We build wafer process tools that run round the clock in clean rooms, and each needs an indexer for 200 mm pods: it opens the pod from below and lowers the cassette for the tool's robot.
We take 300 a year. The maker mills, turns, cuts and bends sheet, prints plastics and assembles electronics, and buys castings, mouldings, extrusions, forgings, gears and springs.

1. Take SEMI E19.4 pods: base 283 × 292 mm, rim 19.5 to 21 mm high. From the port's centre (x right, y rear), the pod door registers on 6.35 mm pins, 16 mm high, at (0, 116.5) and (±91.5, −116.5). Its latch takes two 3.5 mm pins on a 27 mm circle, turned 86° with up to 1.5 N m.
2. Carry 3 kg down at least 230 mm. Stop at each of 25 slots, 6.35 mm apart, within 0.2 mm. The robot reaches in from the rear.
3. Pod open and cassette fully down within 12 s.
4. Nothing sinks when power fails. Our stop loop cuts motor power, and motion resumes only on a new start signal.
5. The pod stays held while its door is away, yet an operator can free it without power or tools.
6. Report filled slots. Flag wafers standing out by 6 mm and press them home with at most 2.5 N, even with the cassette 2 mm out of place.
7. Port surface 375 mm above our shelf; M4 bolts at (−106, −178), (158, −177) and (−20.5, 130). The shelf may be 0.5° out of level.
8. At most 400 × 420 × 460 mm and 15 kg.
9. 24 V DC, 40 W. Four 9-way and one 25-way D-sub, facing up at the front.
10. Survive 100 N sideways at a registration pin's tip, and 200 N of leaning on the port's frame.
11. Sixty pods a day, two years between wear parts. Wear dust stays out of the wafer space.
12. Built and tested for 2,800 US dollars.

**Design reasoning**

**What the pod and the robot ask**

The lift carries 3 kg, plus a door with its latch drive and brackets that I estimate at 2.1 kg: 5.1 × 9.81 = 50 N. I take 255 mm of travel, a tenth over the 230 asked. If the latch takes 2 s of the 12, the lift needs at least 26 mm/s. The rear must stay open for the robot, so everything that lifts stands at the sides.

**Three screws, not one tower**

A single tower with one carriage is the obvious cheap layout. The door's centre would hang about 155 mm from it, which puts 50 × 0.155 = 7.8 N m on the carriage. A slope of only 0.1° there moves the far side by 310 × tan 0.1° = 0.5 mm, against 0.2 mm allowed. I use three lead screws instead: two on the left at x = −155, y = ±80, and one on the right at x = 155, y = 0. They hold the door level themselves.

Three motors would need three drives kept in step. The cost aim rules that out, so one brushed 24 V motor drives all three screws through toothed belts.

Ball screws would waste less power, but they run back under load and need a brake. Tr10 × 2 screws with acetal nuts have a lead angle of atan(2 / 9π) = 4°. The 30 % efficiency I assume corresponds to a friction angle of about 9°, so they lock themselves.

**Does the lift have enough?**

The motor gives 0.05 N m at 3,500 rpm. Pulleys of 12 and 36 teeth make that 0.15 N m, and equal 20-tooth pulleys pass it on. Force is 2π × 0.15 × 0.3 / 0.002 = 141 N, or 120 N after belt and bearing losses. With a current limit of 1.25 A the lift would peak at 150 N, but the whole unit would then draw up to 2.1 A, against the 40 / 24 = 1.67 A allowed. I limit the motor to 0.8 A, which leaves 150 × 0.8 / 1.25 = 96 N against 50 N. Speed is 3,500 / 3 / 60 × 2 = 39 mm/s; I plan on 35.

A centred load puts half its weight, 25 N, on the lone right-hand nut. Over 6.75 turns of thread, about 190 mm², that is 0.13 MPa. Two 696 ball bearings carry each screw's foot, and one at the head lets the journal slide.

Screws are never quite straight, so the nuts may float 0.4 mm sideways. Position in plan comes from two 7.9 mm hardened rods, one for each bracket, in PTFE-lined bushes. A third rod has no bush: it ties the frame and carries end stops.

**One key drive that also guards the pod**

The latch needs 1.5 N m. A gearmotor standing upright under the key wheel, 36 mm long, would end 7 mm above the deck at the bottom of travel, before any cover or plug. I lay a 22 mm gearmotor flat and drive a 40-tooth bronze wheel by a hardened worm: 0.2 × 40 × 0.31 = 2.5 N m. If the worm runs dry, I expect 1.5. At 300 / 40 = 7.5 rpm, the 86° take 1.9 s.

At 2.5 N m each latch pin carries 2,500 / 27 = 93 N. Taken at the tip, 17.5 mm above the step to 3.5 mm, that bends it with about 385 MPa, so the pins are hardened 420 stainless.

Separate actuators for the hold-downs could leave an open pod unheld. Instead the latch pins push two sliders, which hold the hooks open only while the pod is latched and the door is home. Otherwise springs shut them. For removal without power, the operator presses a rocker in the front guide. It opens the front hook, and the pod tips out from under the rear one.

**Finding and seating wafers**

One laser looks across the opening for filled slots. A second passes 2.9 mm behind a seated wafer's edge. Both receivers look through 0.5 mm pinholes, which a 0.725 mm wafer edge covers completely.

A rigid pusher would load a wafer with whatever its motor gives. Mine ends in an acetal leaf 1.7 mm thick, 5 mm high and 42 mm free: 3 × 2,800 × 2.05 / 42³ = 0.23 N/mm. At the 39.5° end of its swing that is 0.39 N/mm against the wafer. It is bent 3 mm normally, 1 mm with the cassette 2 mm forward and 5 mm with it 2 mm rearward: 1.2, 0.4 and 1.95 N. A swing of 37.5° would stop over 1 mm short of a wafer in the forward cassette, and a 2 mm leaf would press with 3.2 N in the rearward one.

**Dust goes down**

The screws and rods run inside the columns, and the brackets reach them through narrow slots. A fan in the base draws air down the columns and blows it up through a ULPA filter. The bottom cover has no vents. I estimate 3.5 l/s through the filter.

**A frame for 300 a year**

A base milled from solid would start as a 15 kg block, and a die-casting tool would not pay at this volume. Base and port door are sand-cast in A356 with draft, about 5 mm of wall and 2 mm of stock on milled faces.

The port plate is milled from one-inch 6061, because a casting would still need its top, opening and seats cut. Leaning with 200 N on the rear right corner acts up to 102 mm behind the right column's rear duct. On a side rail 39 mm wide with a 10 mm skin, that gives 20,400 / 650 = 31 MPa.

The columns are 6063 extrusions with their screw ports in the section, so they need only cutting, drilling and tapping before they are coated. Flat covers are laser-cut 5052 sheet, and brackets and heads are milled 6061. The guides are milled from static-dissipative acetal; moulds for two such thick pieces would not pay. The rocker is sintered PA12, which gives its awkward shape without tooling.

**Wires that move and wires that stop**

The door's cable runs as a flat loop in the open bay of the left column. Its legs are 30 mm apart, so a 1 mm cable rolls at a 15 mm radius. The port plate's two harnesses go down ducts at the front and rear of the right column.

The stop loop holds in a relay and a transistor in series. The controller closes the transistor only on a new start signal.

**Building and servicing**

Bearings, screws, pulleys and belts go into the base first, then rods and brackets. The columns are lowered over them and capped by their heads. The door is fixed to the left bracket, and the port plate sets the column spacing. Only then is the right bracket tightened, so it takes its place from its rod.

The controller board rides on the bottom cover. Its plugs are reached through a window under the deck, which slides in last.

**Check against the brief**

1. Pod fit: met on size, with 0.5 mm of play a side. Latch torque: to be tested. A dry worm leaves no margin, so a greasing interval must be set.
2. Payload and travel: met, 96 N against 50 N, and 255 mm. Slot accuracy: to be tested. One encoder line is 2 / (3 × 500) = 0.0013 mm, but screw error and belt play are unknown.
3. Time: met with every wafer seated, 1.9 + 7.3 = 9.2 s. Missed when one has to be pressed home: at 8° a second the finger's swing adds 2 × 39.5 / 8 = 9.9 s, which makes 19.1 s. The seater needs a faster gearmotor.
4. No sinking: to be tested under vibration; the friction assumed holds the load at rest. Stop loop: to be tested. It cuts the three drives but leaves the fan running. Whether it may is still to be asked; if not, the fan must move to the switched rail.
5. Holding the pod: missed. A pull on a hook acts inboard of its pivot and tends to swing it open against a light spring. Each hook therefore needs a catch that only its slider or the rocker releases. The model has none yet; its form and the room for it have to be worked out. Hand release: to be tested with a pod.
6. Standing wafers: met, flagged by about 5.2 mm with the cassette 2 mm forward. Seating force: met for a wafer that slides home, at most 1.95 N against 2.5. One that jams 6 mm out takes all that the motor gives before it stalls. With 820 ohm in series with the 240 ohm winding that would be about 2.7 N; the 1,000 ohm I fit make it 2.7 × 1,060 / 1,240 = 2.3 N, too close to call: to be measured at the finger with the motor stalled, and the resistor raised if it is over. Pressing home: to be tested with the cassette 2 mm forward. The finger still goes 3 − 2 = 1 mm past the wafer's edge there, and its 0.4 N has to be tried on a wafer. Slot report: to be tested once the lasers are aimed.
7. Bolts: met. Port height: met on a level shelf; on one 0.5° out, levelling raises the centre by up to 237 × tan 0.5° = 2.1 mm, which the buyer has yet to allow. Levelling: met. The farthest feet are 355 mm apart, so the worst direction needs 355 × tan 0.5° = 3.1 mm. The levelling screws lift a foot by 3.5 mm; 3 mm would cover only 0.48°.
8. Size: met, 347 × 375 × 415 mm of 400 × 420 × 460. Mass: met by estimate, 12 kg of 15.
9. Connectors: met, four 9-way and one 25-way face up on the front ledge. Power: not shown yet. With 1.25 A for the lift motor the unit would draw 1.7 A, about 1 W too much, with short peaks near 2.1 A. The limit of 0.8 A brings the peaks to 2.1 − (1.25 − 0.8) = 1.65 A, or 39.6 W. That leaves hardly any margin, so the draw must be measured, and the lift must be tested with its 50 N at this limit. If the draw is over 40 W, the limit has to come down further.
10. Pin knock: met, 100 × 16 / 11.8 = 136 MPa in the shank, where 303 stainless yields at about 200. Leaning: met, 31 MPa against 240 for 6061-T6.
11. Wear life: to be tested over 60 × 730 = 43,800 pods. Cleanliness: to be tested by counting particles at the wafers.
12. Price: not costed; parts, building and testing have to be priced before release. One lift motor, plain screws and sand castings serve it.

I accept two more weak spots. The key wheel is hobbed straight to save cost, so it must be lapped in with its worm. Changing the controller board means lifting the unit off its shelf.

design.py (build123d, millimetres) builds the pieces and their assembly, and ends with product, the parts list, where each made piece names the folder of its shop programs. Its other words: bodies: what moves as one, the first standing still; joins: how the copies of a body hold; joints: a tree, each at 0 in the pose drawn; after: joints that move first; stops: copies that meet at the end of a range; loops: pins that close a linkage; couples: gears, screws, belts and cables; followers: pushed along until they touch; springs: their two ends; cables: drawn only; order: each copy with the way it comes from, and how far; show: about six seconds of the product at work; along: threaded on before the wire is fixed; part_of: the larger machine; in_place: wound, tied or threaded where it sits; limbs: a latch, tab or flap that bends as part of its piece; carries: the load of its use; yearly: how many are made in a year; spec: the ratings, loads, sizes and flows of such a product; drives: what moves each axis; tools: tool points with their payload; unit: two parts of one bought reducer or screw. Part 1 of 4:

FILE: design.py
"""Indexer for 200 mm bottom-opening wafer pods: a port door on three lead screws, with key, hold-downs and wafer seater."""
import functools
import math

from build123d import *


# ---- Heights above the mounting face, and travels
FOOT_H, BASE_TOP, COLUMN_H, PLATE_T = 2, 50, 301, 24
PLATE_Z = BASE_TOP + COLUMN_H
PORT_Z = PLATE_Z + PLATE_T
STROKE, KEY_TURN, SEATER_SWING, PLUNGER_TRAVEL, CAP_TURN = 255, 86, 39.5, 8.3, 14
SHEET = 1.52

# ---- Metric screws: pitch and clearance hole
PITCH = {1.6: 0.35, 2.5: 0.45, 3: 0.5, 4: 0.7, 5: 0.8, 10: 1}
CLEAR = {1.6: 1.8, 2.5: 2.9, 3: 3.4, 4: 4.5, 5: 5.5}
SUNK_HEAD = {m: 2.24 * m for m in (3, 4)}  # ISO 10642
DOWEL_SEAT_D, DOWEL_SLIP_D = 2.98, 3.02  # ISO 2338, 3 mm

# ---- Lift
SCREWS = [(-155, 80), (-155, -80), (155, 0)]
RODS = [(-152, 52), (-152, -52), (157, -28)]
LEAD_D, LEAD, JOURNAL_D, COLLAR_D = 10, 2, 6, 8.4
ROD_D, ROD_SEAT_D, ROD_CHAMFER = 7.9, 7.92, 0.5  # the 05DU06 bush takes a shaft of 7.89 to 7.91
ROD_SUNK, ROD_IN_HEAD, ROD_THREAD, FLAT_L, FLAT_DEPTH = 4, 6, 10, 7, 0.5
ROD_LENGTH = ROD_SUNK + COLUMN_H + ROD_IN_HEAD
BEARING_D, BEARING_W, BEARING_LIP_D = 15, 5, 12.5  # 696 ball bearing
PRESS_SEAT_D, WORM_SEAT_D = BEARING_D - 0.015, 13.03  # N7 for the 696; a gap of retaining compound for the 624
BUSH_SEAT_D, BUSH_L = 9.525, 9.5  # wrapped bush 5/16 x 3/8 x 3/8 inch
FLANGE_EAR, NUT_D, NUT_FLANGE_T, NUT_BUSH_D, NUT_FLOAT = 11, 14, 4, 4.4, 0.4
ARM_Z, ARM_T, BAR_T, TONGUE_T, BUMPER_T = 339, 10, 18, 4, 2
STOP_H = ARM_Z - STROKE - BUMPER_T - BASE_TOP
MOTOR_AT, COUNTERSHAFT_AT = (-148, -163), (-133, -120.5)
MOTOR_D, MOTOR_Z, MOTOR_L, MOTOR_PILOT, MOTOR_BOLTS, ENCODER_D, ENCODER_H = 39, 39, 37, 15, 25, 41, 12
MOTOR_HOLE_D, MOTOR_BOLT_HOLE_D = MOTOR_PILOT + 1, 4  # the motor shifts in them to tension the short belt
ENCODER_BOLTS = [(13 * math.cos(math.radians(a)), 13 * math.sin(math.radians(a))) for a in (15, 195)]
MOTOR_PLUG_AT = (-122, -160)
IDLERS = [(-122, 21), (-119.5, -43)]
TENSION_SLOT, TENSION_SLOT_W, IDLER_SEAT_D = [(-127, -43), (-117, -43)], 5, 15
BELT_PITCH, BELT_W, BELT_BACK, GROOVE_W, GROOVE_DEPTH = 3, 6, 1.2, 1.8, 1.25  # HTD 3M
MOTOR_TEETH, LARGE_TEETH, SCREW_TEETH, PULLEY_FACE = 12, 36, 20, 7
IDLER_D = 25.5  # with the tensioner's slot, it takes a belt of 953 to 962
SHORT_BELT_Z, LONG_BELT_Z = 15, 24  # lower ends of the two rows of teeth

# ---- Base
BASE_HALF, BASE_FRONT, BASE_REAR, BASE_WALL = 173, -189.5, 140.5, 4.8
CAST_STOCK, CAST_FILLET = 2, 3
WEB_Z, BEAM_Z, SHELF_Z, LEDGE_UNDER_Z = 42, 37.5, 33.5, 24.5  # undersides
WEB_SPOT, BEAM_SPOT, SHELF_SPOT, SPOT_D = 43.5, 39, 35, 8.5
LEDGE_Y, LEDGE_STEP_X, DSUB_LEDGE_Z, POWER_LEDGE_Z = -144, -39, 29, 39
MOUNTS, MOUNT_Z, MOUNT_SEAT_D, FOOT_D = [(-106, -178), (158, -177), (-20.5, 130)], 7, 18, 17.5
NOTCH_Z, LEVELLING = 10.5, 3.5  # an insert screws down so far below its foot
MOUNT_NOTCHES = [(-119, -93, -220, -164), (144, 200, -220, -162), (-33.5, -7.5, 117, 170)]
# The window under the deck lies over all sockets of the main board and over all but one of the cable clamps
SERVICE_WINDOW = [(-102, -120, 10), (-4, -120, 10), (-4, -68, 10), (112, -68, 10), (112, -4, 10), (-28, -4, 10), (-28, 96, 10), (-102, 96, 10)]
DECK_Z = BASE_TOP - SHEET
DECK_SCREWS, FRONT_DECK_SCREWS = [(-135, 86), (-135, -80), (135, 4.5)], [(-76, -136), (97, -136)]
PAD_AT, PAD_SIZE, PAD_R, PAD_H, PAD_BOLTS = (30, -107.5), 59, 5, 6.5, 36
WIRE_COVER, WIRE_COVER_SCREWS = (151.5, 170, -138.5, -104), [(161, -109), (161, -133)]
COVER_Z = 5.5
COVER_SCREWS = [(-162, -126), (60, 129.5), (-160, 128), (160, 128), (160, -152), (-84, -177.5)]
COVER_LUGS = [(-200, -157, -131, -121), (55, 65, 124.5, 200), (-200, -155, 123, 200), (155, 200, 123, 200), (153, 200, -200, -147), (-110, -79, -200, -172.5)]
CABLE_HOLES, CABLE_HOLE_D = [(-160, 26), (155, -82), (155, 58)], 11
AIR_HOLES = {9.5: [(-162, 61), (-162, -61), (156, -40)], 8: [(-150, 62), (-150, -62), (161.5, 20.5)]}  # two beside each lead screw, inside its column
CLAMPS, CLAMP_W, CLAMP_H = [(-85, -108, 0), (-17, -84, 0), (82, -43, 90), (-62, 64, 0), (-109, -10, 90)], 28, 5.5  # wherever a cable passes under the belt
DSUB9, DSUB25, DSUB_Z = [(-16.5, -175), (35, -175), (9.5, -157), (60.5, -157)], (98, -175), 22
DSUBS = [*((9, at) for at in DSUB9), (25, DSUB25)]
DSUB_CENTRES, DSUB_FLANGES, DSUB_W = {9: 25, 25: 47.04}, {9: 30.8, 25: 53}, 12.5  # IEC 60807-3
STATUS_LAMPS = [(-20.5, -159), (61, -173), (99, -158)]
LEDGE_SCREWS, LEDGE_REAR_SCREWS, BOSS_FACE_D = [(35, -159), (127, -153)], [(-28, -141.5), (85, -141.5)], 14
CONNECTOR_BOARD, CONNECTOR_BOARD_T = (-36, 134, -182.5, -122), 2
POWER_AT, POWER_HOLE_D, POWER_BOLTS = (-62.5, -163), 24, [(-9.5, -12), (9.5, 12)]  # D-size panel cut-out
FILTER_AT, FILTER_Z, FRAME_SIZE, FRAME_H = (66.5, 77), 40, (147, 120), 18
FILTER_WINDOW, FILTER_SIZE, FILTER_H, MESH_T = (135, 88), (140, 97), 13, 0.5
GASKET_T, GASKET_ROOM = 4.5, 3  # the foam is squeezed by a third
FRAME_BOLTS = [(x, y) for x in (-38, 38) for y in (-55.5, 55.5)]
FAN_AT, FAN_SIZE, FAN_H = (70, 85), 60, 20
FAN_BOLTS = [(x, y) for x in (-25, 25) for y in (-25, 25)]
MAIN_BOARD, MAIN_BOARD_AT, MAIN_BOARD_Z, BOARD_T = (-95, 55, -82, 18), (0, 20), COVER_Z - SHEET + 6, 1.6
MAIN_BOARD_HOLES = [(x, y) for x in (-90, -20, 50) for y in (-77, 13)]

# ---- Columns
POST_OUT, POST_IN, POST_WALL = -171, -141, 2.4
POST_SLOT, COLUMN_SLOT = (39.4, 49.5), (-46.5, -36.5)  # the brackets' arms run in them
POST_PORTS = [(-161, 38.5), (-146, 100)]
LEFT_PORTS = [(x, side * y) for side in (1, -1) for x, y in POST_PORTS]
PANEL_HALF, PANEL_BOLT_Y, PANEL_BOLT_ZS = 50, 45, (21.5, 150.5, 279.5)
COLUMN_IN, COLUMN_OUT, COLUMN_FRONT, COLUMN_REAR, COLUMN_WALL, DUCT_L = 145, 169, -53, 29, 2.2, 50
COLUMN_PORTS, DUCT_PORT = [(150.5, 24.5), (161, -48.5)], (161, 45.5)
RIGHT_PORTS = [*COLUMN_PORTS, (DUCT_PORT[0], COLUMN_REAR + DUCT_PORT[1]), (DUCT_PORT[0], COLUMN_FRONT - DUCT_PORT[1])]
HEAD_T, PORT_THREAD, RING_SEAT_D, RING_SEAT = 12, 16, 6, 3.3  # ring dowels round the screws locate the columns on the base
LEFT_HEAD_DOWELS, RIGHT_HEAD_DOWELS = [(-146, 66), (-146, -66)], [(163, 45), (163, -64)]  # the port plate sets the heads' spacing
LEFT_HEAD_SCREWS, RIGHT_HEAD_SCREWS = [(-164, 0)], [(157, 20), (157, -78)]
LIFT_SWITCH_AT, SWITCH_H, SWITCH_BOLT, SWITCH_SEAT, SWITCH_GAP = (-149, 4), 7.4, 12, 4, 0.6
LIFT_SWITCH_BOLT = (LIFT_SWITCH_AT[0], LIFT_SWITCH_AT[1] + SWITCH_BOLT)
SENSOR_POST_H = ARM_Z - STROKE - SWITCH_GAP - SWITCH_H - BASE_TOP
LEFT_BOLTS, RIGHT_BOLTS = [(-123.5, 42), (-123.5, -42)], [(123.5, -2), (123.5, -43)]
BRACKET_CLIP, BRACKET_DOWELS = (-123.5, 26), [(-123.5, 52), (-123.5, -52)]
LOOP_X, LOOP_YS, LOOP_BOLT_YS = -161, (-16, 14), (-3, 5.5)  # the flat cable's legs and their plugs' screws: moving, fixed

# ---- Port plate and guides; heights count from the port surface
PLATE_HALF, PLATE_FRONT, PLATE_REAR, PLATE_R, PLATE_RIM, EDGE_R = 173.5, -194, 181, 25, 4, 1.5
DOOR_W, DOOR_L, DOOR_R, DOOR_GAP = 268, 282, 12, 0.75
TROUGH_Z, HEAD_SEAT_Z, PLATE_COVER_Z = -10, -12, -20
STRIP, STRIP_T = (146, 168.5, -84, 33), 3.04
GUIDE_HALF, GUIDE_H, GUIDE_R, HORN_Y, FRONT_GUIDE_Y, REAR_GUIDE_Y = 152, 30, 8, 120, 192, 179.5
POD_W, POD_L, POD_R, LEAD_IN_H, LEAD_IN_ANGLE = 284, 293, 17, 10, 30  # SEMI E19.4 pod base, 0.5 of play a side
FRONT_GUIDE_SCREWS, REAR_GUIDE_SCREWS = [(-146.5, -148), (146.5, -148), (-53, -183), (60, -183)], [(-125, 163), (125, 163)]
LAMPS, LAMP_BOARD_Z = [(-119, -179), (-105.5, -179), (-79, -179)], 20
LAMP_SPACER = 2
LAMP_BOARD, LAMP_BOARD_SCREWS = (-132, -66, -185, -162), [(-127, -167.5), (-71, -167.5)]
LAMP_HATCH = (-116, -78, -178, -160)  # under the lamp board's sockets
CAP_W, CAP_Y, CAP_Z = 70, -180, 27.5  # the raised piece and its pivot
CAP_FLOOR_Z, CAP_WEB, CAP_SCREWS, LUG_W, LUG_THREAD, CAP_LEG = 18, 3.5, [(-25, CAP_Y), (25, CAP_Y)], 8, 5.3, (3.9, 6.6)
CAP_SPRING_AT, CAP_SPRING_Z = (-15, -170), 12
CAP_SPRING = dict(wire=0.4, outer=5.5, active_coils=6, free_length=19, fitted_length=13.5)
FRONT_LEFT_COVER_SCREWS = [(55, -184), (-18, -184), (-95, -184), (-163, -160)]
FRONT_RIGHT_COVER_SCREWS = [(70, -184), (70, -160), (128, -160), (141, -184), (163.5, -114)]
REAR_COVER_SCREWS = [(111, 161), (163.5, 143), (163.5, 90)]
PLATE_COVER_SCREWS = FRONT_LEFT_COVER_SCREWS + FRONT_RIGHT_COVER_SCREWS + REAR_COVER_SCREWS
PLATE_CLIPS = [(120, 164), (30, -163.5), (-157.5, 117)]  # rear harness, front harness, door cable
PLATE_BOARD, PLATE_BOARD_SCREWS = (-148, -60, 149, 175), [(-143, 162), (-65, 162)]
SLOT_BEAM_X, OPTIC_Y, RECEIVER_X, OPTIC_AXIS, OPTIC_D, OPTIC_L, OPTIC_BOLT = -42, 153, 142, 9, 6, 14, 10
PINHOLE_D, PINHOLE_WALL = 0.5, 1  # a wafer's edge, 0.725 thick, covers a receiver's whole pinhole
LASER_AT, EDGE_SLANT = (-168, 118), 5  # the edge beam slants past the left column, 3 behind a seated wafer's edge
RECEIVER_Y = LASER_AT[1] - (RECEIVER_X - LASER_AT[0]) * math.tan(math.radians(EDGE_SLANT))
LASER_BRACKET_SCREWS, LASER_BRACKET_H, LASER_PLATE_BOLTS = [(-164, 129), (-162, 158)], 16.5, [(-12, 0), (16, 0)]
AIM_SCREWS, HOLDER_T = [(5, 2), (-5, 2), (-5, -3.5)], 4  # about a laser's axis: yaw, pivot, pitch
AIM_SPRING = dict(wire=0.35, outer=2.7, active_coils=4, free_length=5.8, fitted_length=4)
LASER_MOUNT_Y, LASER_MOUNT_T, LASER_MOUNT_WALL, LASER_MOUNT_BOLT = -148, 7, 2, 12.5

# ---- Hold-down hooks, about their pivots
HOOK_X, HOOK_Y, HOOK_Z, HOOK_T, HOOK_OPEN = -10, 148.5, -20, 6, 12
TOE, TOE_R, HOOK_TAIL, FORK_HALF, FORK_BOLTS = (-4, 9), 2, (15, 18), 15, [(-10.5, 8), (10.5, 8)]
HOOK_SPRING_Z, HOOK_SEAT_Y, SPRING_END_Y, SPRING_SEAT_D, NOTCH_Y = 8, 157.5, 176.5, 5.5, 167
HOOK_SPRING = dict(wire=0.5, outer=5, active_coils=18, free_length=32, fitted_length=SPRING_END_Y - HOOK_SEAT_Y)

# ---- Wafer seater
SEATER_AT, SEATER_REACH, SEATER_FACE_Z, SEATER_ARM_Z, SEATER_ARM_T = (74, 158.5), 88, -29, -39, 5
SEATER_BOLTS, SEATER_SWITCH_AT, SEATER_HUB_D, SEATER_ARM_L, SEATER_ARM_W = [(-26, 0), (14, 0)], (-40, 2.5), 12, 46, 8
SEATER_STOP = (-14, SEATER_ARM_W / 2 + 1.5)
LEAF_T, FINGER_D, FINGER_H, FINGER_BOLTS = 1.7, 11.4, 11, [(x, SEATER_ARM_T / 2) for x in (-41, -30)]

# ---- Port door; heights count from the port surface
DOOR_T, DOOR_SKIN, DOOR_RIM, DOOR_STEP, RIB = 18, 4.5, 6, (5.5, 1.5), 3.5
LOCATING_PINS, LOCATING_D, LOCATING_H = [(0, 116.5), (-91.5, -116.5), (91.5, -116.5)], 6.35, 16  # for the registration holes of a SEMI E19.4 pod door
KEY_R, KEY_START, KEY_PIN_D, KEY_PIN_H = 13.5, 72, 3.5, 11.5  # for the latch of a SEMI E19.4 pod door
KEY_PINS = [(side * KEY_R * math.cos(math.radians(KEY_START)), side * KEY_R * math.sin(math.radians(KEY_START))) for side in (1, -1)]
PLUNGER_AT, PLUNGER_H, DOWELS = (-12.5, -31), 8, [(42, 35), (42, -35)]
HOUSING_W, HOUSING_L, HOUSING_FLOOR_Z, HOUSING_Z = 131, 116, -38.4, -43
HOUSING_SCREWS = [(x, y) for x in (-56, 56) for y in (-49, 49)]
RIB_BOSSES, RIM_BOSS, SIDE_BOSS, GUSSET = [(71.5, 76), (116.5, 121)], (63, 131), (115, 42), 5.5  # the first two kinds stand in each quarter
DOOR_CLIPS = [(-RIB_BOSSES[0][0], -RIB_BOSSES[0][1]), (-72, 0)]
SLIDER_Z, SLIDER_T, SLIDER_W, SLIDE_PAD_Z, SLIDE_YS, SLOT_MARGIN = -12, 1.9, 9, -9.7, (70, 100), 0.6
SLIDE_SCREWS = [(side * HOOK_X, side * y) for side in (1, -1) for y in SLIDE_YS]
SLIDER_BACK = KEY_PINS[0][1] - KEY_R * math.sin(math.radians(KEY_START + KEY_TURN))
SLIDER_OVER = KEY_R - KEY_PINS[0][1]
SLIDER_TIP = HOOK_Y + TOE[0] * math.cos(math.radians(HOOK_OPEN)) + TOE[1] * math.sin(math.radians(HOOK_OPEN)) - TOE_R
MODULE, WHEEL_TEETH, WHEEL_Z, WHEEL_FACE, WHEEL_H, WORM_D, BACKLASH = 1, 40, -27, 8, 14.6, 12, 0.15
LEAD_ANGLE = math.degrees(math.asin(MODULE / WORM_D))
WHEEL_D = MODULE * WHEEL_TEETH / math.cos(math.radians(LEAD_ANGLE))
WORM_LEAD = math.pi * WHEEL_D / WHEEL_TEETH
WORM_Y, WORM_Z = (WHEEL_D + WORM_D) / 2, WHEEL_Z + WHEEL_FACE / 2
KEY_MOTOR_X, WORM_POST_X, STAND_T, STAND_BOLT, EAR_H, KEY_MOTOR_BOLT = -20, 13, 7, 13, 4, 7.5
STAND_HALF = STAND_BOLT + 4
STAND_SCREWS = [(x + STAND_T / 2, WORM_Y + side * STAND_BOLT) for x in (KEY_MOTOR_X, WORM_POST_X) for side in (1, -1)]
OPEN_PIN = (-KEY_R * math.cos(math.radians(KEY_START + KEY_TURN)), -KEY_R * math.sin(math.radians(KEY_START + KEY_TURN)))
DOOR_SWITCHES = [(*KEY_PINS[1], 180), (*OPEN_PIN, 0), (*PLUNGER_AT, 180)]  # key locked, key open, pod in place
DOOR_SWITCH_SCREWS = [(x + SWITCH_BOLT * math.cos(math.radians(a)), y) for x, y, a in DOOR_SWITCHES]
TARGET_Z = HOUSING_FLOOR_Z + SWITCH_H + SWITCH_GAP  # the latch pins and the pressed plunger end here, over their switches
DOOR_PLUG_AT, DOOR_CABLE_D = (14, -38), 5
PLUNGER_SPRING = dict(wire=0.35, outer=5.5, active_coils=6, free_length=20, fitted_length=13.5)


def tip_d(teeth):
    """Outside diameter of an HTD 3M pulley."""
    return round(teeth * BELT_PITCH / math.pi - 0.76, 2)


# ---- Turned pieces: outside steps and bores, each (diameter, from, to)
INSERT_STEPS, INSERT_HEX = [(10, -MOUNT_Z - LEVELLING, -2), (8.6, -2, 0), (16, 0, 2)], 5
RING_STEPS, RING_BORES = [(5.95, -3, 3)], [(4.2, -3, 3)]
NUT_BUSH_STEPS, NUT_BUSH_BORES = [(NUT_BUSH_D, 0, NUT_FLANGE_T + 0.1), (7.5, NUT_FLANGE_T + 0.1, 5.1)], [(3.1, 0, 5.1)]
HOUSING_STEPS, HOUSING_BORES = [(18.97, -14, 0), (21.5, 0, 7)], [(BEARING_LIP_D, -14, -12), (PRESS_SEAT_D, -12, 7)]
COUNTERSHAFT_STEPS = [(JOURNAL_D, -49, 0), (COLLAR_D, 0, 1.5)]
SPACER_STEPS, SPACER_BORES = [(COLLAR_D, 0, 9)], [(6.1, 0, 9)]
MOTOR_PULLEY_STEPS, MOTOR_PULLEY_BORES = [(tip_d(MOTOR_TEETH), 0, PULLEY_FACE), (14, PULLEY_FACE, 15)], [(4.02, 0, 15)]
SCREW_PULLEY_STEPS, SCREW_PULLEY_BORES = [(16, -8, -1), (21, -1, 0), (tip_d(SCREW_TEETH), 0, PULLEY_FACE), (COLLAR_D, PULLEY_FACE, 16)], [(6.02, -8, 16)]
COMPOUND_STEPS = [(16, -7.5, -1), (37, -1, 0), (tip_d(LARGE_TEETH), 0, PULLEY_FACE), (21, PULLEY_FACE, 9), (tip_d(SCREW_TEETH), 9, 16), (COLLAR_D, 16, 23)]
COMPOUND_BORES = [(6.02, -7.5, 23)]
SET_SCREW_Z = {"motor": 11, "screw": -4.5, "compound": -4.3}
IDLER_STEPS, IDLER_BORES = [(IDLER_D + 3, -1, 0), (IDLER_D, 0, PULLEY_FACE), (IDLER_D + 3, PULLEY_FACE, 8)], [(PRESS_SEAT_D, -1, 6), (BEARING_LIP_D, 6, 8)]
IDLER_POST_STEPS, IDLER_POST_BORES = [(JOURNAL_D, -4.8, 0), (COLLAR_D, 0, 9), (12, 9, WEB_SPOT - 30)], [(4.2, -4.8, WEB_SPOT - 30)]
STOP_STEPS, STOP_BORES = [(12, 0, STOP_H)], [(8.1, 0, STOP_H)]
SENSOR_POST_STEPS, SENSOR_POST_THREAD = [(9, 0, SENSOR_POST_H)], 7
LOCATING_STEPS = [(4.93, -10, 0), (LOCATING_D, 0, LOCATING_H)]
KEY_PIN_STEPS = [(5.03, TARGET_Z, -6), (KEY_PIN_D, -6, KEY_PIN_H)]
WHEEL_STEPS, WHEEL_BORES = [(round(WHEEL_D + 2 * MODULE, 2), 0, WHEEL_FACE), (36, WHEEL_FACE, WHEEL_H)], [(8, 0, 11.3), (13, 11.3, WHEEL_H)]
AXLE_STEPS, AXLE_BORES = [(7.96, -4, 11.5), (12, 11.5, 14.4)], [(CLEAR[4], -4, 14.4)]
WORM_STEPS, WORM_BORES = [(9.2, -14, -7), (WORM_D + 2 * MODULE, -7, 7), (6, 7, 15), (4, 15, 22)], [(4.02, -14, -5)]
WORM_CHAMFER, WORM_SET_SCREW_Z, CLIP_GROOVE = 2.3, -10.5, (3.2, 20, 20.7)  # DIN 6799 3.2
SLIDE_BUSH_STEPS, SLIDE_BUSH_BORES = [(4.8, 0, 2.3), (8, 2.3, 3.5)], [(3.1, 0, 3.5)]
PLUNGER_STEPS = [(3, TARGET_Z + PLUNGER_H, -12.2), (4, -12.2, -7), (6.5, -7, -5), (4, -5, PLUNGER_H)]
CUP_STEPS, CUP_BORES = [(9.05, -22, -5)], [(3.1, -22, -20.5), (7, -20.5, -5)]


# ---- Sketches and features
def rect(x0, x1, y0, y1, r=0):
    with BuildSketch() as s:
        with Locations(((x0 + x1) / 2, (y0 + y1) / 2)):
            RectangleRounded(x1 - x0, y1 - y0, r) if r else Rectangle(x1 - x0, y1 - y0)
    return s.sketch


def centred(w, h, r=0, at=(0, 0)):
    return rect(at[0] - w / 2, at[0] + w / 2, at[1] - h / 2, at[1] + h / 2, r)


def grown(box, by, r=0):
    return rect(box[0] - by, box[1] + by, box[2] - by, box[3] + by, r)


def discs(points, d):
    with BuildSketch() as s:
        with Locations(*points):
            Circle(d / 2)
    return s.sketch


def hexagon(across_flats):
    with BuildSketch() as s:
        RegularPolygon(across_flats / 2, 6, major_radius=False)
    return s.sketch


def bar(a, b, w):
    """A strip with round ends from a to b."""
    with BuildSketch() as s:
        with Locations(((a[0] + b[0]) / 2, (a[1] + b[1]) / 2)):
            SlotCenterToCenter(math.dist(a, b), w, rotation=math.degrees(math.atan2(b[1] - a[1], b[0] - a[0])))
    return s.sketch


def outline(*corners):
    """A polygon through (x, y) or (x, y, corner radius)."""
    with BuildSketch() as s:
        Polygon(*(c[:2] for c in corners), align=None)
        for x, y, r in (c for c in corners if len(c) == 3):
            fillet(s.vertices().sort_by_distance((x, y, 0))[0], r)
    return s.sketch


def corners_of(face, convex):
    found = []
    for v in face.vertices():
        p = Vector(v)
        ways = [e % 0 if (e @ 0 - p).length < 1e-5 else -(e % 1) for e in face.edges() if min((e @ 0 - p).length, (e @ 1 - p).length) < 1e-5]
        if len(ways) == 2 and ways[0].dot(ways[1]) > -0.998 and face.is_inside(p + (ways[0] + ways[1]).normalized() * 0.05) == convex:
            found.append(v)
    return found


def eased(sketch, outside=0, inside=0):
    """The sketch with its sharp outside and inside corners rounded."""
    faces = []
    for face in sketch.faces():
        for radius, convex in ((inside, False), (outside, True)):
            if radius and (corners := corners_of(face, convex)):
                face = face.fillet_2d(radius, corners)
        faces.append(face)
    return Sketch(faces)


def around(at, points):
    return [(at[0] + x, at[1] + y) for x, y in points]


def pad(sketch, z0, z1, on=Plane.XY, mode=Mode.ADD):
    extrude(on.offset(z0) * sketch, amount=z1 - z0, dir=on.z_dir, mode=mode)


def cut(sketch, z0, z1, on=Plane.XY):
    pad(sketch, z0, z1, on, Mode.SUBTRACT)


def drill(points, d, z0, z1, on=Plane.XY):
    cut(discs(points, d), z0, z1, on)


def tap(points, m, z, depth, on=Plane.XY):
    """Blind threads from z, drilled two pitches deeper; depth has the sign of their direction."""
    drill(points, m, z, z + depth, on)
    drill(points, m - PITCH[m], z, z + depth + math.copysign(2 * PITCH[m], depth), on)


def ream(points, d, z, depth):
    """Blind dowel holes from z, drilled 1 deeper; depth has the sign of their direction."""
    drill(points, d, z, z + depth)
    drill(points, round(d - 0.2, 1), z, z + depth + math.copysign(1, depth))


def countersink(points, d, z, way=-1):
    """A 90 degree cone, d across at z."""
    with BuildPart() as cones:
        with Locations(*(Pos(x, y, z) * Rot(0 if way > 0 else 180, 0, 0) for x, y in points)):
            Cone(d / 2, 0.5, d / 2 - 0.5, align=(Align.CENTER, Align.CENTER, Align.MIN))
    add(cones.part, mode=Mode.SUBTRACT)


def sunk(points, m, z, to):
    """Clearance holes from z with the seat of an ISO 10642 head."""
    drill(points, CLEAR[m], z, to)
    countersink(points, SUNK_HEAD[m], z, to - z)


def drafted(sketch, z0, z1, draft, radius=0):
    """Solids that narrow from z0 to z1, with their far edges rounded: the forms of a casting pattern."""
    solids = []
    for face in sketch.faces():
        solid = Solid.extrude(Pos(0, 0, z0) * face, (0, 0, z1 - z0))
        solid = solid.draft([f for f in solid.faces() if abs(f.normal_at().Z) < 0.5], Plane((0, 0, z0), z_dir=(0, 0, z1 - z0)), draft)
        solids.append(solid.fillet(radius, solid.faces().sort_by(Axis.Z)[-1 if z1 > z0 else 0].edges()) if radius else solid)
    return solids


def cast_bosses(points, d, root, tip):
    """Bosses with draft and a root radius."""
    way, r = math.copysign(1, tip - root), d / 2 + abs(tip - root) * math.tan(math.radians(2))
    flank = outline((0, root - way), (r + 2.5, root - way), (r + 2.5, root), (r, root, 2), (d / 2, tip), (0, tip))
    return [Pos(x, y) * Solid.revolve((Plane.XZ * flank).face(), 360, Axis.Z) for x, y in points]


def half_section(steps, bores=(), edge=0.3, nose=0):
    """Half the section of a turned piece, radius along x; its edges are chamfered, and its upper end may be rounded."""
    face = Sketch() + [rect(0, d / 2, z0, z1) for d, z0, z1 in steps]
    face = (face - [rect(0, d / 2, z0, z1) for d, z0, z1 in bores] if bores else face).face()
    if nose:
        face = face.fillet_2d(nose, [face.vertices().sort_by_distance((steps[-1][0] / 2, steps[-1][2], 0))[0]])
    return face.chamfer_2d(edge, edge, [v for v in corners_of(face, True) if v.X > 0]) if edge else face


def turned(steps, bores=(), edge=0.3, nose=0):
    with BuildPart() as p:
        revolve(Plane.XZ * half_section(steps, bores, edge, nose), Axis.Z)
    return p.part


def flat(sketch, thickness):
    with BuildPart() as p:
        pad(sketch, 0, thickness)
    return p.part


FRONT = Plane(origin=(0, 0, 0), x_dir=(1, 0, 0), z_dir=(0, -1, 0))  # sketches in (x, z), depth toward -y
SIDE = Plane.YZ  # sketches in (y, z), depth along x


# ---- Base
def base_outline(inset=0):
    x, y0, y1 = BASE_HALF - inset, BASE_FRONT + inset, BASE_REAR - inset
    return outline((-x, y0, 25 - inset), (x, y0, 14 - inset), (x, y1, 14 - inset), (-x, y1, 14 - inset))


def base_room(inset):
    return base_outline(inset) - [grown(notch, inset, 11 + inset) for notch in MOUNT_NOTCHES]


def cover_outline(play=0):
    return eased(base_room(BASE_WALL + 1.3 - play), outside=5)


def deck_outline(play=0):
    x0, x1, y0, y1 = POST_IN + 1 - play, 141 + play, -141 - play, 136 + play
    bay_x, bay_y, step_x, step_y = -11 + play, 13 + play, -119 - play, -106 - play
    return outline((step_x, y0, 4), (x1, y0, 4), (x1, bay_y, 4), (bay_x, bay_y, 5), (bay_x, 114 + play, 4), (-36.5 + play, 114 + play, 12), (-36.5 + play, y1, 4),
                   (x0, y1, 4), (x0, step_y, 4), (step_x, step_y, 12))


def filter_bay(stock=0):
    x, y = FRAME_SIZE[0] / 2 + 1.5 - stock, FRAME_SIZE[1] / 2 + 1.5 - stock
    return rect(FILTER_AT[0] - x, FILTER_AT[0] + x, FILTER_AT[1] - y, 170, 5)


def dsub_windows():
    return Sketch() + [centred(DSUB_FLANGES[pins] + 1, DSUB_W + 1, 1.6, at) for pins, at in DSUBS]


def wire_window():
    return bar((161, -125), (161, -117), 8)


def motor_wire_slot():
    return bar((MOTOR_PLUG_AT[0] - 1, MOTOR_PLUG_AT[1] + 4), (MOTOR_PLUG_AT[0] - 1, MOTOR_PLUG_AT[1] + 7), 7)


BASE_SEATS = {"fan": (FAN_SIZE + 10, FAN_SIZE + 10, 7.5, FAN_AT), "socket": (29, 37, 7.3, POWER_AT)}
FLANGE_BOLTS = [(x, y + side * FLANGE_EAR) for x, y in SCREWS for side in (1, -1)]
MOTOR_SCREWS = around(MOTOR_AT, [(-MOTOR_BOLTS / 2, 0), (MOTOR_BOLTS / 2, 0)])
PAD_SCREWS = around(PAD_AT, [(-PAD_BOLTS / 2, 0), (PAD_BOLTS / 2, 0)])


@functools.cache
def base_block():
    """The casting's outside, parted at its rim, with machining stock on top and rim."""
    low, high = -CAST_STOCK, BASE_TOP + CAST_STOCK
    with BuildPart() as p:
        add(drafted(base_outline(), low, high, 1))
        add(drafted(rect(LEDGE_STEP_X, 200, -220, LEDGE_Y, 4), high, DSUB_LEDGE_Z, 1.5, 2), mode=Mode.SUBTRACT)
        add(drafted(outline((-121, -220), (0, -220), (0, LEDGE_Y), (-104, LEDGE_Y, 5), (-121, -168, 5)), high, POWER_LEDGE_Z, 1.5, 2), mode=Mode.SUBTRACT)
        for notch in MOUNT_NOTCHES:
            add(drafted(grown(notch, 0, 11), high, NOTCH_Z, 1.5, 2), mode=Mode.SUBTRACT)
        add(drafted(eased(filter_bay(CAST_STOCK) + rect(-20, 10, 121, 160), inside=3), high, FILTER_Z + CAST_STOCK, 2, 2), mode=Mode.SUBTRACT)
        add(drafted(discs([MOTOR_AT], MOTOR_D - 3), high, MOTOR_Z + CAST_STOCK, 2, 2), mode=Mode.SUBTRACT)
    return p.part


@functools.cache
def base_core():
    # The room inside the base, which steps up from the connector ledge to the web under the deck
    inner = LEDGE_Y + 5
    room = base_room(BASE_WALL) - [grown(lug, 0, 4) for lug in COVER_LUGS]
    shelf = room - rect(LEDGE_STEP_X - 5, 200, -200, inner)
    beams = room - [rect(-200, 200, -200, inner + 4), rect(-200, -157, -200, -125), rect(-13.5, 146.5, 10.5, 200), rect(140, 200, 86, 200), rect(-42, 0, 106, 200)]
    web = beams - [rect(-200, -139, -200, 108), rect(-200, -118, -200, -106), rect(144, 200, -200, 100), rect(-200, 200, -200, inner + 8)]
    with BuildPart() as p:
        for sketch, z in ((room, LEDGE_UNDER_Z), (shelf, SHELF_Z), (beams, BEAM_Z), (web, WEB_Z)):
            add(drafted(eased(sketch, outside=5, inside=3), -CAST_STOCK, z, 1.5, CAST_FILLET))
        add(drafted(outline(*SERVICE_WINDOW), WEB_Z - 1, BASE_TOP + CAST_STOCK, 2))
        add(cast_bosses(LEDGE_SCREWS, 8, LEDGE_UNDER_Z, DSUB_Z - 1.5), mode=Mode.SUBTRACT)
        add(drafted(discs(LEDGE_REAR_SCREWS, 10), WEB_Z + 1, DSUB_Z - 1.5, 2), mode=Mode.SUBTRACT)
    return p.part


def make_base():
    block, core = base_block(), base_core()
    with BuildPart() as p:
        add(block)
        add(core, mode=Mode.SUBTRACT)
        everywhere = centred(500, 500)
        cut(everywhere, BASE_TOP, 60)
        cut(everywhere, -5, 0)
        cut(everywhere - discs(MOUNTS, FOOT_D), 0, FOOT_H)
        cut(deck_outline(0.3) + grown(WIRE_COVER, 0.3, 3.3), DECK_Z, BASE_TOP)
        cut(filter_bay(), FILTER_Z, BASE_TOP)
        cut(dsub_windows(), LEDGE_UNDER_Z - 3, DSUB_LEDGE_Z + 3)
        cut(wire_window() + motor_wire_slot(), SHELF_Z - 3, BASE_TOP)
        cut(cover_outline(0.4), FOOT_H, COVER_Z)
        cut(Sketch() + [centred(*seat) for seat in BASE_SEATS.values()], SHELF_Z - 4, SHELF_SPOT)
        drill([MOTOR_AT], MOTOR_D + 1, MOTOR_Z, BASE_TOP)
        drill([MOTOR_AT], MOTOR_HOLE_D, SHELF_Z - 1, MOTOR_Z)
        drill([FAN_AT], FAN_SIZE - 3, SHELF_Z, FILTER_Z)
        drill([POWER_AT], POWER_HOLE_D, SHELF_Z, POWER_LEDGE_Z + 1)
        drill([COUNTERSHAFT_AT], 19, SHELF_Z, BASE_TOP)
        drill(SCREWS, PRESS_SEAT_D, BASE_TOP - 2 * BEARING_W, BASE_TOP)
        drill(SCREWS, BEARING_LIP_D, SHELF_Z, BASE_TOP)
        countersink(SCREWS, PRESS_SEAT_D + 0.8, BASE_TOP)
        drill(RODS, ROD_SEAT_D, BASE_TOP - ROD_SUNK, BASE_TOP)
        countersink(RODS, ROD_SEAT_D + 0.8, BASE_TOP)
        drill(LEFT_PORTS + RIGHT_PORTS, RING_SEAT_D, BASE_TOP - RING_SEAT, BASE_TOP)
        drill(CABLE_HOLES, CABLE_HOLE_D, SHELF_Z, BASE_TOP)
        countersink(CABLE_HOLES, CABLE_HOLE_D + 1.5, BASE_TOP)
        for d, points in AIR_HOLES.items():
            drill(points, d, SHELF_Z, BASE_TOP)
        drill(STATUS_LAMPS, 3.4, DSUB_Z, DSUB_LEDGE_Z + 1)
        drill(LEDGE_SCREWS + LEDGE_REAR_SCREWS, BOSS_FACE_D, DSUB_Z - 3, DSUB_Z)
        drill(LEDGE_SCREWS, CLEAR[3], DSUB_Z, DSUB_LEDGE_Z + 1)
        drill(around(POWER_AT, POWER_BOLTS), CLEAR[3], SHELF_Z, POWER_LEDGE_Z + 1)
        for points, d, spot in ((LEFT_PORTS + RIGHT_PORTS, CLEAR[4], BEAM_SPOT), (RODS + [LIFT_SWITCH_BOLT], CLEAR[3], BEAM_SPOT), (PAD_SCREWS, CLEAR[3], WEB_SPOT),
                                (MOTOR_SCREWS, MOTOR_BOLT_HOLE_D, SHELF_SPOT)):
            drill(points, SPOT_D, SHELF_Z - 4, spot)
            drill(points, d, spot, BASE_TOP)
        cut(discs(IDLERS[:1], IDLER_SEAT_D) + bar(*TENSION_SLOT, IDLER_SEAT_D), WEB_Z - 1, WEB_SPOT)
        cut(bar(*TENSION_SLOT, TENSION_SLOT_W), WEB_Z, DECK_Z)
        sunk(IDLERS[:1], 4, DECK_Z, WEB_Z)
        drill(MOUNTS, MOUNT_SEAT_D, MOUNT_Z, BASE_TOP)
        drill(MOUNTS, 10, 0, MOUNT_Z)
        drill(DECK_SCREWS + FRONT_DECK_SCREWS + WIRE_COVER_SCREWS + around(FILTER_AT, FRAME_BOLTS) + around(FAN_AT, FAN_BOLTS), 3, SHELF_Z - 3, BASE_TOP)
        tap(FLANGE_BOLTS, 3, BASE_TOP, -6)
        tap(COVER_SCREWS, 3, COVER_Z, 6)
        tap(LEDGE_REAR_SCREWS, 3, DSUB_Z, 7)
    return p.part


def make_deck():
    holes = [discs(DECK_SCREWS + FRONT_DECK_SCREWS, CLEAR[3]), discs(IDLERS[:1], 10), bar(*TENSION_SLOT, 12), centred(PAD_SIZE + 1, PAD_SIZE + 1, 5.5, PAD_AT)]
    return flat(deck_outline() - holes, SHEET)


def make_deck_pad():
    with BuildPart() as p:
        pad(centred(PAD_SIZE, PAD_SIZE, PAD_R), 0, PAD_H)
        fillet(p.edges().group_by(Axis.Z)[-1], EDGE_R)
        tap([(-PAD_BOLTS / 2, 0), (PAD_BOLTS / 2, 0)], 3, 0, 3.8)
    return p.part


def make_wire_cover():
    return flat(grown(WIRE_COVER, 0, 3) - discs(WIRE_COVER_SCREWS, CLEAR[3]), SHEET)


def make_bottom_cover():  # it has no vents, so the fan draws through the columns
    return flat(cover_outline() - discs(COVER_SCREWS, CLEAR[3]) - discs(around(MAIN_BOARD_AT, MAIN_BOARD_HOLES), 4.2), SHEET)


def make_cable_clamp():
    """A self-adhesive clamp that snaps shut; the cables run along y."""
    half = CLAMP_W / 2
    with BuildPart() as p:
        pad(rect(-half - 1.5, half + 1.5, 0, CLAMP_H + 2.2, 0.5) - rect(-half, half, 1, CLAMP_H + 1) - rect(half - 1, half + 2, 1, 1.3), -6, 6, FRONT)
    return p.part


def make_mounting_insert():
    """M10 x 1 outside. Its tip stands on the host; screwed in, it lifts its foot by up to 3.5. The host's M4 bolt, through its hexagon, clamps it and earths the base."""
    with BuildPart() as p:
        add(turned(INSERT_STEPS, edge=0.5))
        cut(hexagon(INSERT_HEX), INSERT_STEPS[0][1], INSERT_STEPS[-1][2])
    return p.part


def make_filter_frame():
    with BuildPart() as p:
        pad(centred(*FRAME_SIZE, 2), 0, FRAME_H)
        cut(centred(FILTER_SIZE[0] + 0.4, FILTER_SIZE[1] + 0.4, 3.3), 0, GASKET_ROOM + FILTER_H + MESH_T)
        cut(centred(*FILTER_WINDOW, 3.3), 0, FRAME_H)
        sunk(FRAME_BOLTS, 3, FRAME_H, 0)
    return p.part


def make_filter_gasket():
    return flat(centred(*FILTER_SIZE, 3.3) - centred(FILTER_SIZE[0] - 14, FILTER_SIZE[1] - 14, 3), GASKET_T)


def make_filter():
    with BuildPart() as p:
        pad(centred(*FILTER_SIZE, 3.3), 0, FILTER_H)
        pleats = [outline((x - 0.8, FILTER_H), (x, FILTER_H - 3), (x + 0.8, FILTER_H)) for x in range(-63, 64, 6)]
        cut(Sketch() + pleats, -FILTER_WINDOW[1] / 2, FILTER_WINDOW[1] / 2, FRONT)
    return p.part


def make_mesh():
    across, along, w, h = 6, 9.6, 2.6, 4.2
    spots = [(i * across / 2, j * along / 2) for i in range(-21, 22) for j in range(-9, 10) if (i + j) % 2 == 0]
    diamonds = [Wire.make_polygon([(x - w, y), (x, y - h), (x + w, y), (x, y + h)]) for x, y in spots]
    return Solid.extrude(Face(centred(*FILTER_SIZE, 3.3).wire(), diamonds), (0, 0, MESH_T))


def make_fan_frame():
    with BuildPart() as p:
        pad(centred(FAN_SIZE, FAN_SIZE, 4) - discs([(0, 0)], FAN_SIZE - 3) - discs(FAN_BOLTS, CLEAR[3]), 0, FAN_H)
        pad(discs([(0, 0)], 24) + centred(FAN_SIZE - 2, 3) + centred(3, FAN_SIZE - 2), 0, 2)
        pad(discs([(0, 0)], 8), 2, 10)
    return p.part


def make_impeller():
    with BuildPart() as p:
        add(turned([(24, 2.1, FAN_H - 1)], [(8.06, 2.1, 10.1)], edge=0))
        with PolarLocations(19, 7):
            with Locations((0, 0, FAN_H / 2 + 1)):
                Box(16, 13, 1, rotation=(35, 0, 0))
    return p.part


# ---- Lift drive
def make_lift_motor():
    with BuildPart() as p:
        add(turned([(MOTOR_PILOT, -2, 0), (MOTOR_D, 0, MOTOR_L)], [(4.06, -2, MOTOR_L)], edge=0.4))
        drill([(-MOTOR_BOLTS / 2, 0), (MOTOR_BOLTS / 2, 0)], 3, 0, 6)
        drill(ENCODER_BOLTS, 2.5, MOTOR_L - 6, MOTOR_L)
    return p.part


def make_lift_rotor():
    with BuildPart() as p:
        add(turned([(4, SHORT_BELT_Z - MOTOR_Z, MOTOR_L + ENCODER_H + 1.5)]))
        cut(rect(1.5, 3, -2, 2), SHORT_BELT_Z - MOTOR_Z, -9)
    return p.part


def make_encoder():
    with BuildPart() as p:
        add(turned([(ENCODER_D, 0, ENCODER_H), (11, ENCODER_H, ENCODER_H + 1.5)], [(4.2, 0, ENCODER_H + 1.5)], edge=0.6))
        drill(ENCODER_BOLTS, CLEAR[2.5], 0, ENCODER_H)
        drill([(-7, -15), (7, 15)], 6, ENCODER_H - 2, ENCODER_H)
        drill([(-4, 11), (4, -11)], 3, ENCODER_H - 2, ENCODER_H)
    return p.part


def make_motor_plug():
    """The six-way plug and socket that the motor comes with."""
    with BuildPart() as p:
        pad(rect(MOTOR_D / 2 - 3, 29, -5, 11, 1) - discs([(0, 0)], MOTOR_D + 0.06), 12, 27)
        pad(rect(29, 30.5, 0, 6), 15, 25)
    return p.part


def make_shaft_housing():
    return turned(HOUSING_STEPS, HOUSING_BORES)


def make_countershaft():
    with BuildPart() as p:
        add(turned(COUNTERSHAFT_STEPS))
        cut(rect(JOURNAL_D / 2 - FLAT_DEPTH, 5, -4, 4), COUNTERSHAFT_STEPS[0][1], COUNTERSHAFT_STEPS[0][1] + FLAT_L)
    return p.part


def make_shaft_spacer():
    return turned(SPACER_STEPS, SPACER_BORES, edge=0.2)


def grooves(teeth):
    root = tip_d(teeth) / 2 - GROOVE_DEPTH + GROOVE_W / 2
    return Sketch() + [Rot(0, 0, 360 * k / teeth) * bar((root, 0), (root + 1.5, 0), GROOVE_W) for k in range(teeth)]


def pulley(steps, bores, rings, set_screw_z):
    """A turned blank with rings of belt grooves, each (teeth, lower end), and an M3 set screw along x."""
    with BuildPart() as p:
        add(turned(steps, bores, edge=0.2))
        for teeth, z in rings:
            cut(grooves(teeth) & discs([(0, 0)], tip_d(teeth) + 1), z, z + PULLEY_FACE)
        drill([(0, set_screw_z)], 3, 0, 12, SIDE)
    return p.part


def make_motor_pulley():
    return pulley(MOTOR_PULLEY_STEPS, MOTOR_PULLEY_BORES, [(MOTOR_TEETH, 0)], SET_SCREW_Z["motor"])


def make_screw_pulley():
    return pulley(SCREW_PULLEY_STEPS, SCREW_PULLEY_BORES, [(SCREW_TEETH, 0)], SET_SCREW_Z["screw"])


def make_compound_pulley():
    return pulley(COMPOUND_STEPS, COMPOUND_BORES, [(LARGE_TEETH, 0), (SCREW_TEETH, LONG_BELT_Z - SHORT_BELT_Z)], SET_SCREW_Z["compound"])


def make_idler():
    return turned(IDLER_STEPS, IDLER_BORES, edge=0.2)


def make_idler_post():
    return turned(IDLER_POST_STEPS, IDLER_POST_BORES, edge=0.2)


def belt_loop(wheels, out):
    """The loop round wheels (x, y, radius), counter-clockwise; a wheel with a negative radius lies outside it."""
    runs = []
    for (xa, ya, ra), (xb, yb, rb) in zip(wheels, wheels[1:] + wheels[:1]):
        heading = math.atan2(yb - ya, xb - xa) - math.asin((rb - ra) / math.hypot(xb - xa, yb - ya))
        right = Vector(math.sin(heading), -math.cos(heading))
        runs.append((Vector(xa, ya) + right * (ra + out), Vector(xb, yb) + right * (rb + out)))
    with BuildSketch() as s:
        with BuildLine():
            for (a, b), (c, _) in zip(runs, runs[1:] + runs[:1]):
                Line(a, b)
                TangentArc(b, c, tangent=b - a)
        make_face()
    return s.sketch


def belt(wheels):
    # It lies on the pulleys' tips, without its teeth
    return flat(belt_loop(wheels, BELT_BACK) - belt_loop(wheels, 0), BELT_W)


def make_short_belt():
    return belt([(*MOTOR_AT, tip_d(MOTOR_TEETH) / 2), (*COUNTERSHAFT_AT, tip_d(LARGE_TEETH) / 2)])


def make_long_belt():
    r, back = tip_d(SCREW_TEETH) / 2, -IDLER_D / 2 - BELT_BACK
    return belt([(*COUNTERSHAFT_AT, r), (*SCREWS[2], r), (*SCREWS[0], r), (*IDLERS[0], back), (*IDLERS[1], back), (*SCREWS[1], r)])


def oval_flange(grow=0):
    return eased(discs([(0, 0)], 18 + 2 * grow) + bar((0, -FLANGE_EAR), (0, FLANGE_EAR), 8 + 2 * grow), inside=2.5)


def make_bearing_plate():
    return flat(oval_flange() - discs([(0, 0)], BEARING_LIP_D) - discs([(0, -FLANGE_EAR), (0, FLANGE_EAR)], CLEAR[3]), SHEET)


def make_lead_screw():
    """Rolled Tr10 x 2 with machined ends; z = 0 is the shoulder that rests on its bearings."""
    hub = LONG_BELT_Z + SCREW_PULLEY_STEPS[0][1] - BASE_TOP
    with BuildPart() as p:
        add(turned([(5, hub - 7.5, hub + 0.5), (JOURNAL_D, hub + 0.5, 0), (COLLAR_D, 0, 4), (LEAD_D, 4, COLUMN_H - 1), (JOURNAL_D, COLUMN_H - 1, COLUMN_H + 5.5)], edge=0.2))
        cut(rect(JOURNAL_D / 2 - FLAT_DEPTH, 5, -4, 4), hub + 0.5, hub + 7)
    return p.part


def make_lead_nut():
    """The door's weight rests on its flange, which floats sideways round two bushes."""
    with BuildPart() as p:
        pad(oval_flange() - discs([(0, -FLANGE_EAR), (0, FLANGE_EAR)], NUT_BUSH_D + 2 * NUT_FLOAT), -NUT_FLANGE_T, 0)
        pad(discs([(0, 0)], NUT_D), 0, ARM_T - 0.5)
        drill([(0, 0)], LEAD_D + 0.06, -NUT_FLANGE_T, ARM_T)
    return p.part


def make_nut_bush():
    """Its screw clamps it to the bracket, and leaves the nut's flange free."""
    return turned(NUT_BUSH_STEPS, NUT_BUSH_BORES, edge=0.2)


def make_guide_rod():
    with BuildPart() as p:
        add(turned([(ROD_D, 0, ROD_LENGTH)], edge=ROD_CHAMFER))
        tap([(0, 0)], 3, 0, ROD_THREAD)
        tap([(0, 0)], 3, ROD_LENGTH, -ROD_THREAD)
    return p.part


def make_guide_bush():
    return turned([(BUSH_SEAT_D + 0.025, 0, BUSH_L)], [(ROD_D + 0.05, 0, BUSH_L)], edge=0.2)


def make_stop_tube():
    return turned(STOP_STEPS, STOP_BORES)

def make_bumper():
    return flat(discs([(0, 0)], 13) - discs([(0, 0)], 7.7), BUMPER_T)


def make_sensor_post():
    with BuildPart() as p:
        add(turned(SENSOR_POST_STEPS))
        tap([(0, 0)], 3, 0, SENSOR_POST_THREAD)
        tap([(0, 0)], 3, SENSOR_POST_H, -SENSOR_POST_THREAD)
    return p.part


# ---- Columns
def ported(wall, ports):
    return wall + discs(ports, 8.4) - discs(ports, 4 - PITCH[4])


def post_section():
    """The rear post of the left column; the front one is the same, turned end for end."""
    x0, x1, t = POST_OUT, POST_IN, POST_WALL
    shell = outline((x0, 37), (x1, 37), (x1, 101), (x0, 101, 10)) - outline((-165.5, 37 + t), (x1 - t, 37 + t), (x1 - t, 101 - t), (x0 + t, 101 - t, 10 - t), (x0 + t, 56), (-165.5, 52))
    shell -= [rect(-147, 0, 30, POST_SLOT[1]), rect(-180, x0 + SHEET, 30, PANEL_HALF + 0.3), rect(x1 - 0.7, 0, 64, 71)]
    return ported(shell + bar((-147, 37 + t / 2), (-142.4, 29), t), POST_PORTS)


def column_section():
    x0, x1, y0, y1, t = COLUMN_IN, COLUMN_OUT, COLUMN_FRONT, COLUMN_REAR, COLUMN_WALL
    near, far = COLUMN_SLOT
    outer = outline((x0, y0), (x1, y0), (x1, y1), (x0, y1), (x0, 21), (x0 - 3, 18), (x0 - 3, far), (x0, far))
    inner = outline((x0 + t, y0 + t), (x1 - t, y0 + t), (x1 - t, y1 - t), (x0 + t, y1 - t), (x0 + t, 20), (x0 - 3 + t, 17), (x0 - 3 + t, far), (x0 - 1, far), (x0 - 1, near), (x0 + t, near))
    return ported(outer - inner, COLUMN_PORTS)


def duct_section():
    """Its open side, at y = 0, closes against the right column."""
    x0, x1, t = COLUMN_IN, COLUMN_OUT, COLUMN_WALL
    outer = outline((x0, 0), (x1, 0), (x1, DUCT_L, 8), (x0, DUCT_L, 8))
    inner = outline((x0 + t, -1), (x1 - t, -1), (x1 - t, DUCT_L - t, 8 - t), (x0 + t, DUCT_L - t, 8 - t))
    return eased(ported(outer - inner, [DUCT_PORT]), inside=0.8) - rect(x0 - 1, x0 + 0.6, -1, 1.5) - rect(x1 - 0.6, x1 + 1, -1, 1.5)


def upright(section, ports):
    with BuildPart() as p:
        pad(section, 0, COLUMN_H)
        drill(ports, 4, 0, PORT_THREAD)
        drill(ports, 4, COLUMN_H - PORT_THREAD, COLUMN_H)
        drill(ports, RING_SEAT_D, 0, RING_SEAT)
        drill(ports, RING_SEAT_D, COLUMN_H - RING_SEAT, COLUMN_H)
    return p.part


def make_ring_dowel():
    return turned(RING_STEPS, RING_BORES, edge=0.3)


def make_left_post():
    with BuildPart() as p:
        add(upright(post_section(), POST_PORTS))
        drill([(PANEL_BOLT_Y, z) for z in PANEL_BOLT_ZS], 3, POST_OUT, -165, SIDE)
    return p.part


def make_right_column():
    return upright(column_section(), COLUMN_PORTS)


def make_duct():
    return upright(duct_section(), [DUCT_PORT])


PANEL_BOLTS = [(side * PANEL_BOLT_Y, z) for side in (1, -1) for z in PANEL_BOLT_ZS]


def make_column_panel():
    return flat(rect(-PANEL_HALF, PANEL_HALF, 0.5, COLUMN_H - 0.5, 1) - discs(PANEL_BOLTS, CLEAR[3]), SHEET)


def head(sketch, screws, rods, ports, taps, dowels):
    # The bar on top of a column: it lies in the port plate and carries the screws' floating bearings
    with BuildPart() as p:
        pad(sketch, 0, HEAD_T)
        drill(screws, PRESS_SEAT_D, 0, BEARING_W)
        drill(screws, BEARING_LIP_D, 0, HEAD_T)
        countersink(screws, PRESS_SEAT_D + 0.8, 0, 1)
        drill(rods, ROD_SEAT_D, 0, ROD_IN_HEAD + 1)  # a rod never lifts the head off its column
        countersink(rods, ROD_SEAT_D + 0.8, 0, 1)
        drill(dowels, DOWEL_SEAT_D, 0, HEAD_T)
        drill(rods, CLEAR[3], 0, HEAD_T)
        sunk(ports, 4, HEAD_T, 0)
        drill(taps, 3, 0, HEAD_T)
    return p.part


def make_left_head():
    rear = [(-140.5, 106, 3), (-152, 106, 3), (-157, 101, 5), (-169, 101, 3)]
    shape = outline(*rear, *((x, -y, r) for x, y, r in reversed(rear))) - bar((-159.5, 17), (-159.5, 27), 10)
    return head(shape, SCREWS[:2], RODS[:2], LEFT_PORTS, LEFT_HEAD_SCREWS + [LIFT_SWITCH_BOLT, (LOOP_X, LOOP_BOLT_YS[1])], LEFT_HEAD_DOWELS)


def make_right_head():
    ways = [bar((150.5, 58), (150.5, 100), 8), rect(130, 150, 72, 100), bar((150.5, -86), (150.5, -120), 8)]
    return head(rect(142, 169, -104.5, 80.5, 2) - ways, SCREWS[2:], RODS[2:], RIGHT_PORTS, RIGHT_HEAD_SCREWS, RIGHT_HEAD_DOWELS)


def bracket(seat, arms, screws, bolts):
    # A bar under the door, with arms that reach through a column's slots to the nuts
    with BuildPart() as p:
        pad(eased(arms + seat, inside=3.2), 0, ARM_T)
        pad(seat, 0, BAR_T)
        drill(screws, NUT_D + 2 * NUT_FLOAT + 0.2, 0, ARM_T)
        drill([(x, y + side * FLANGE_EAR) for x, y in screws for side in (1, -1)], 3, 0, ARM_T)
        drill(bolts, CLEAR[5], 0, BAR_T)
    return p.part


def make_left_bracket():
    arm = [(-125, 41), (-155, 41, 6), (-163, 49, 6), (-164.5, 70, 8), (-164.5, 86, 6), (-158.5, 95.5, 3), (-151.5, 95.5, 3), (-145.5, 86, 6), (-144.6, 48, 3.2), (-138, 48, 3.2), (-138, 60, 1.5), (-125, 60)]
    arms = outline(*reversed(arm)) + outline(*((x, -y, *r) for x, y, *r in arm))
    tongue = outline((-125, 9), (-153, 9, 2), (-158, 3, 3.2), (-166, 3, 2), (-166, -9, 2), (-125, -9))  # it trips the home and lower switches, and carries the flat cable's plug
    with BuildPart() as p:
        add(bracket(rect(-131, -116, -66, 66, 2), arms, SCREWS[:2], LEFT_BOLTS))
        pad(eased(tongue + rect(-131, -120, -20, 20), inside=3.2), 0, TONGUE_T)
        drill(RODS[:1], BUSH_SEAT_D, 0, ARM_T)
        countersink(RODS[:1], BUSH_SEAT_D + 0.6, ARM_T)
        drill(RODS[1:2], 9, 0, ARM_T)
        drill(BRACKET_DOWELS, DOWEL_SEAT_D, 0, BAR_T)
        drill([(LOOP_X, LOOP_BOLT_YS[0])], 3, 0, TONGUE_T)
        tap([BRACKET_CLIP], 3, 0, 6)
    return p.part


def make_right_bracket():
    arm = outline((125, -45), (152, -45, 4), (164.5, -33, 8), (164.5, 6, 6), (158.5, 15.5, 3), (151.5, 15.5, 3), (145.8, 6, 6), (145.8, -38, 3.2), (139.3, -38, 3.2), (139.3, -27, 1.5), (125, -27))
    with BuildPart() as p:
        add(bracket(rect(116, 131, -53, 8, 2), arm, SCREWS[2:], RIGHT_BOLTS))
        drill(RODS[2:], BUSH_SEAT_D, 0, ARM_T)
        countersink(RODS[2:], BUSH_SEAT_D + 0.6, ARM_T)
    return p.part


# ---- Port door
def door_outline(grow=0):
    return centred(DOOR_W + 2 * grow, DOOR_L + 2 * grow, DOOR_R + grow)


def key_slots():
    with BuildSketch() as s:
        for start in (KEY_START, KEY_START + 180):
            with BuildLine(mode=Mode.PRIVATE) as path:
                CenterArc((0, 0), KEY_R, start, KEY_TURN)
            SlotArc(path.line.edge(), KEY_PIN_D + 0.6)
    return s.sketch


def slider_lanes():
    lane = rect(HOOK_X - 5.5, HOOK_X + 5.5, 44, 150)
    return lane + Rot(0, 0, 180) * lane
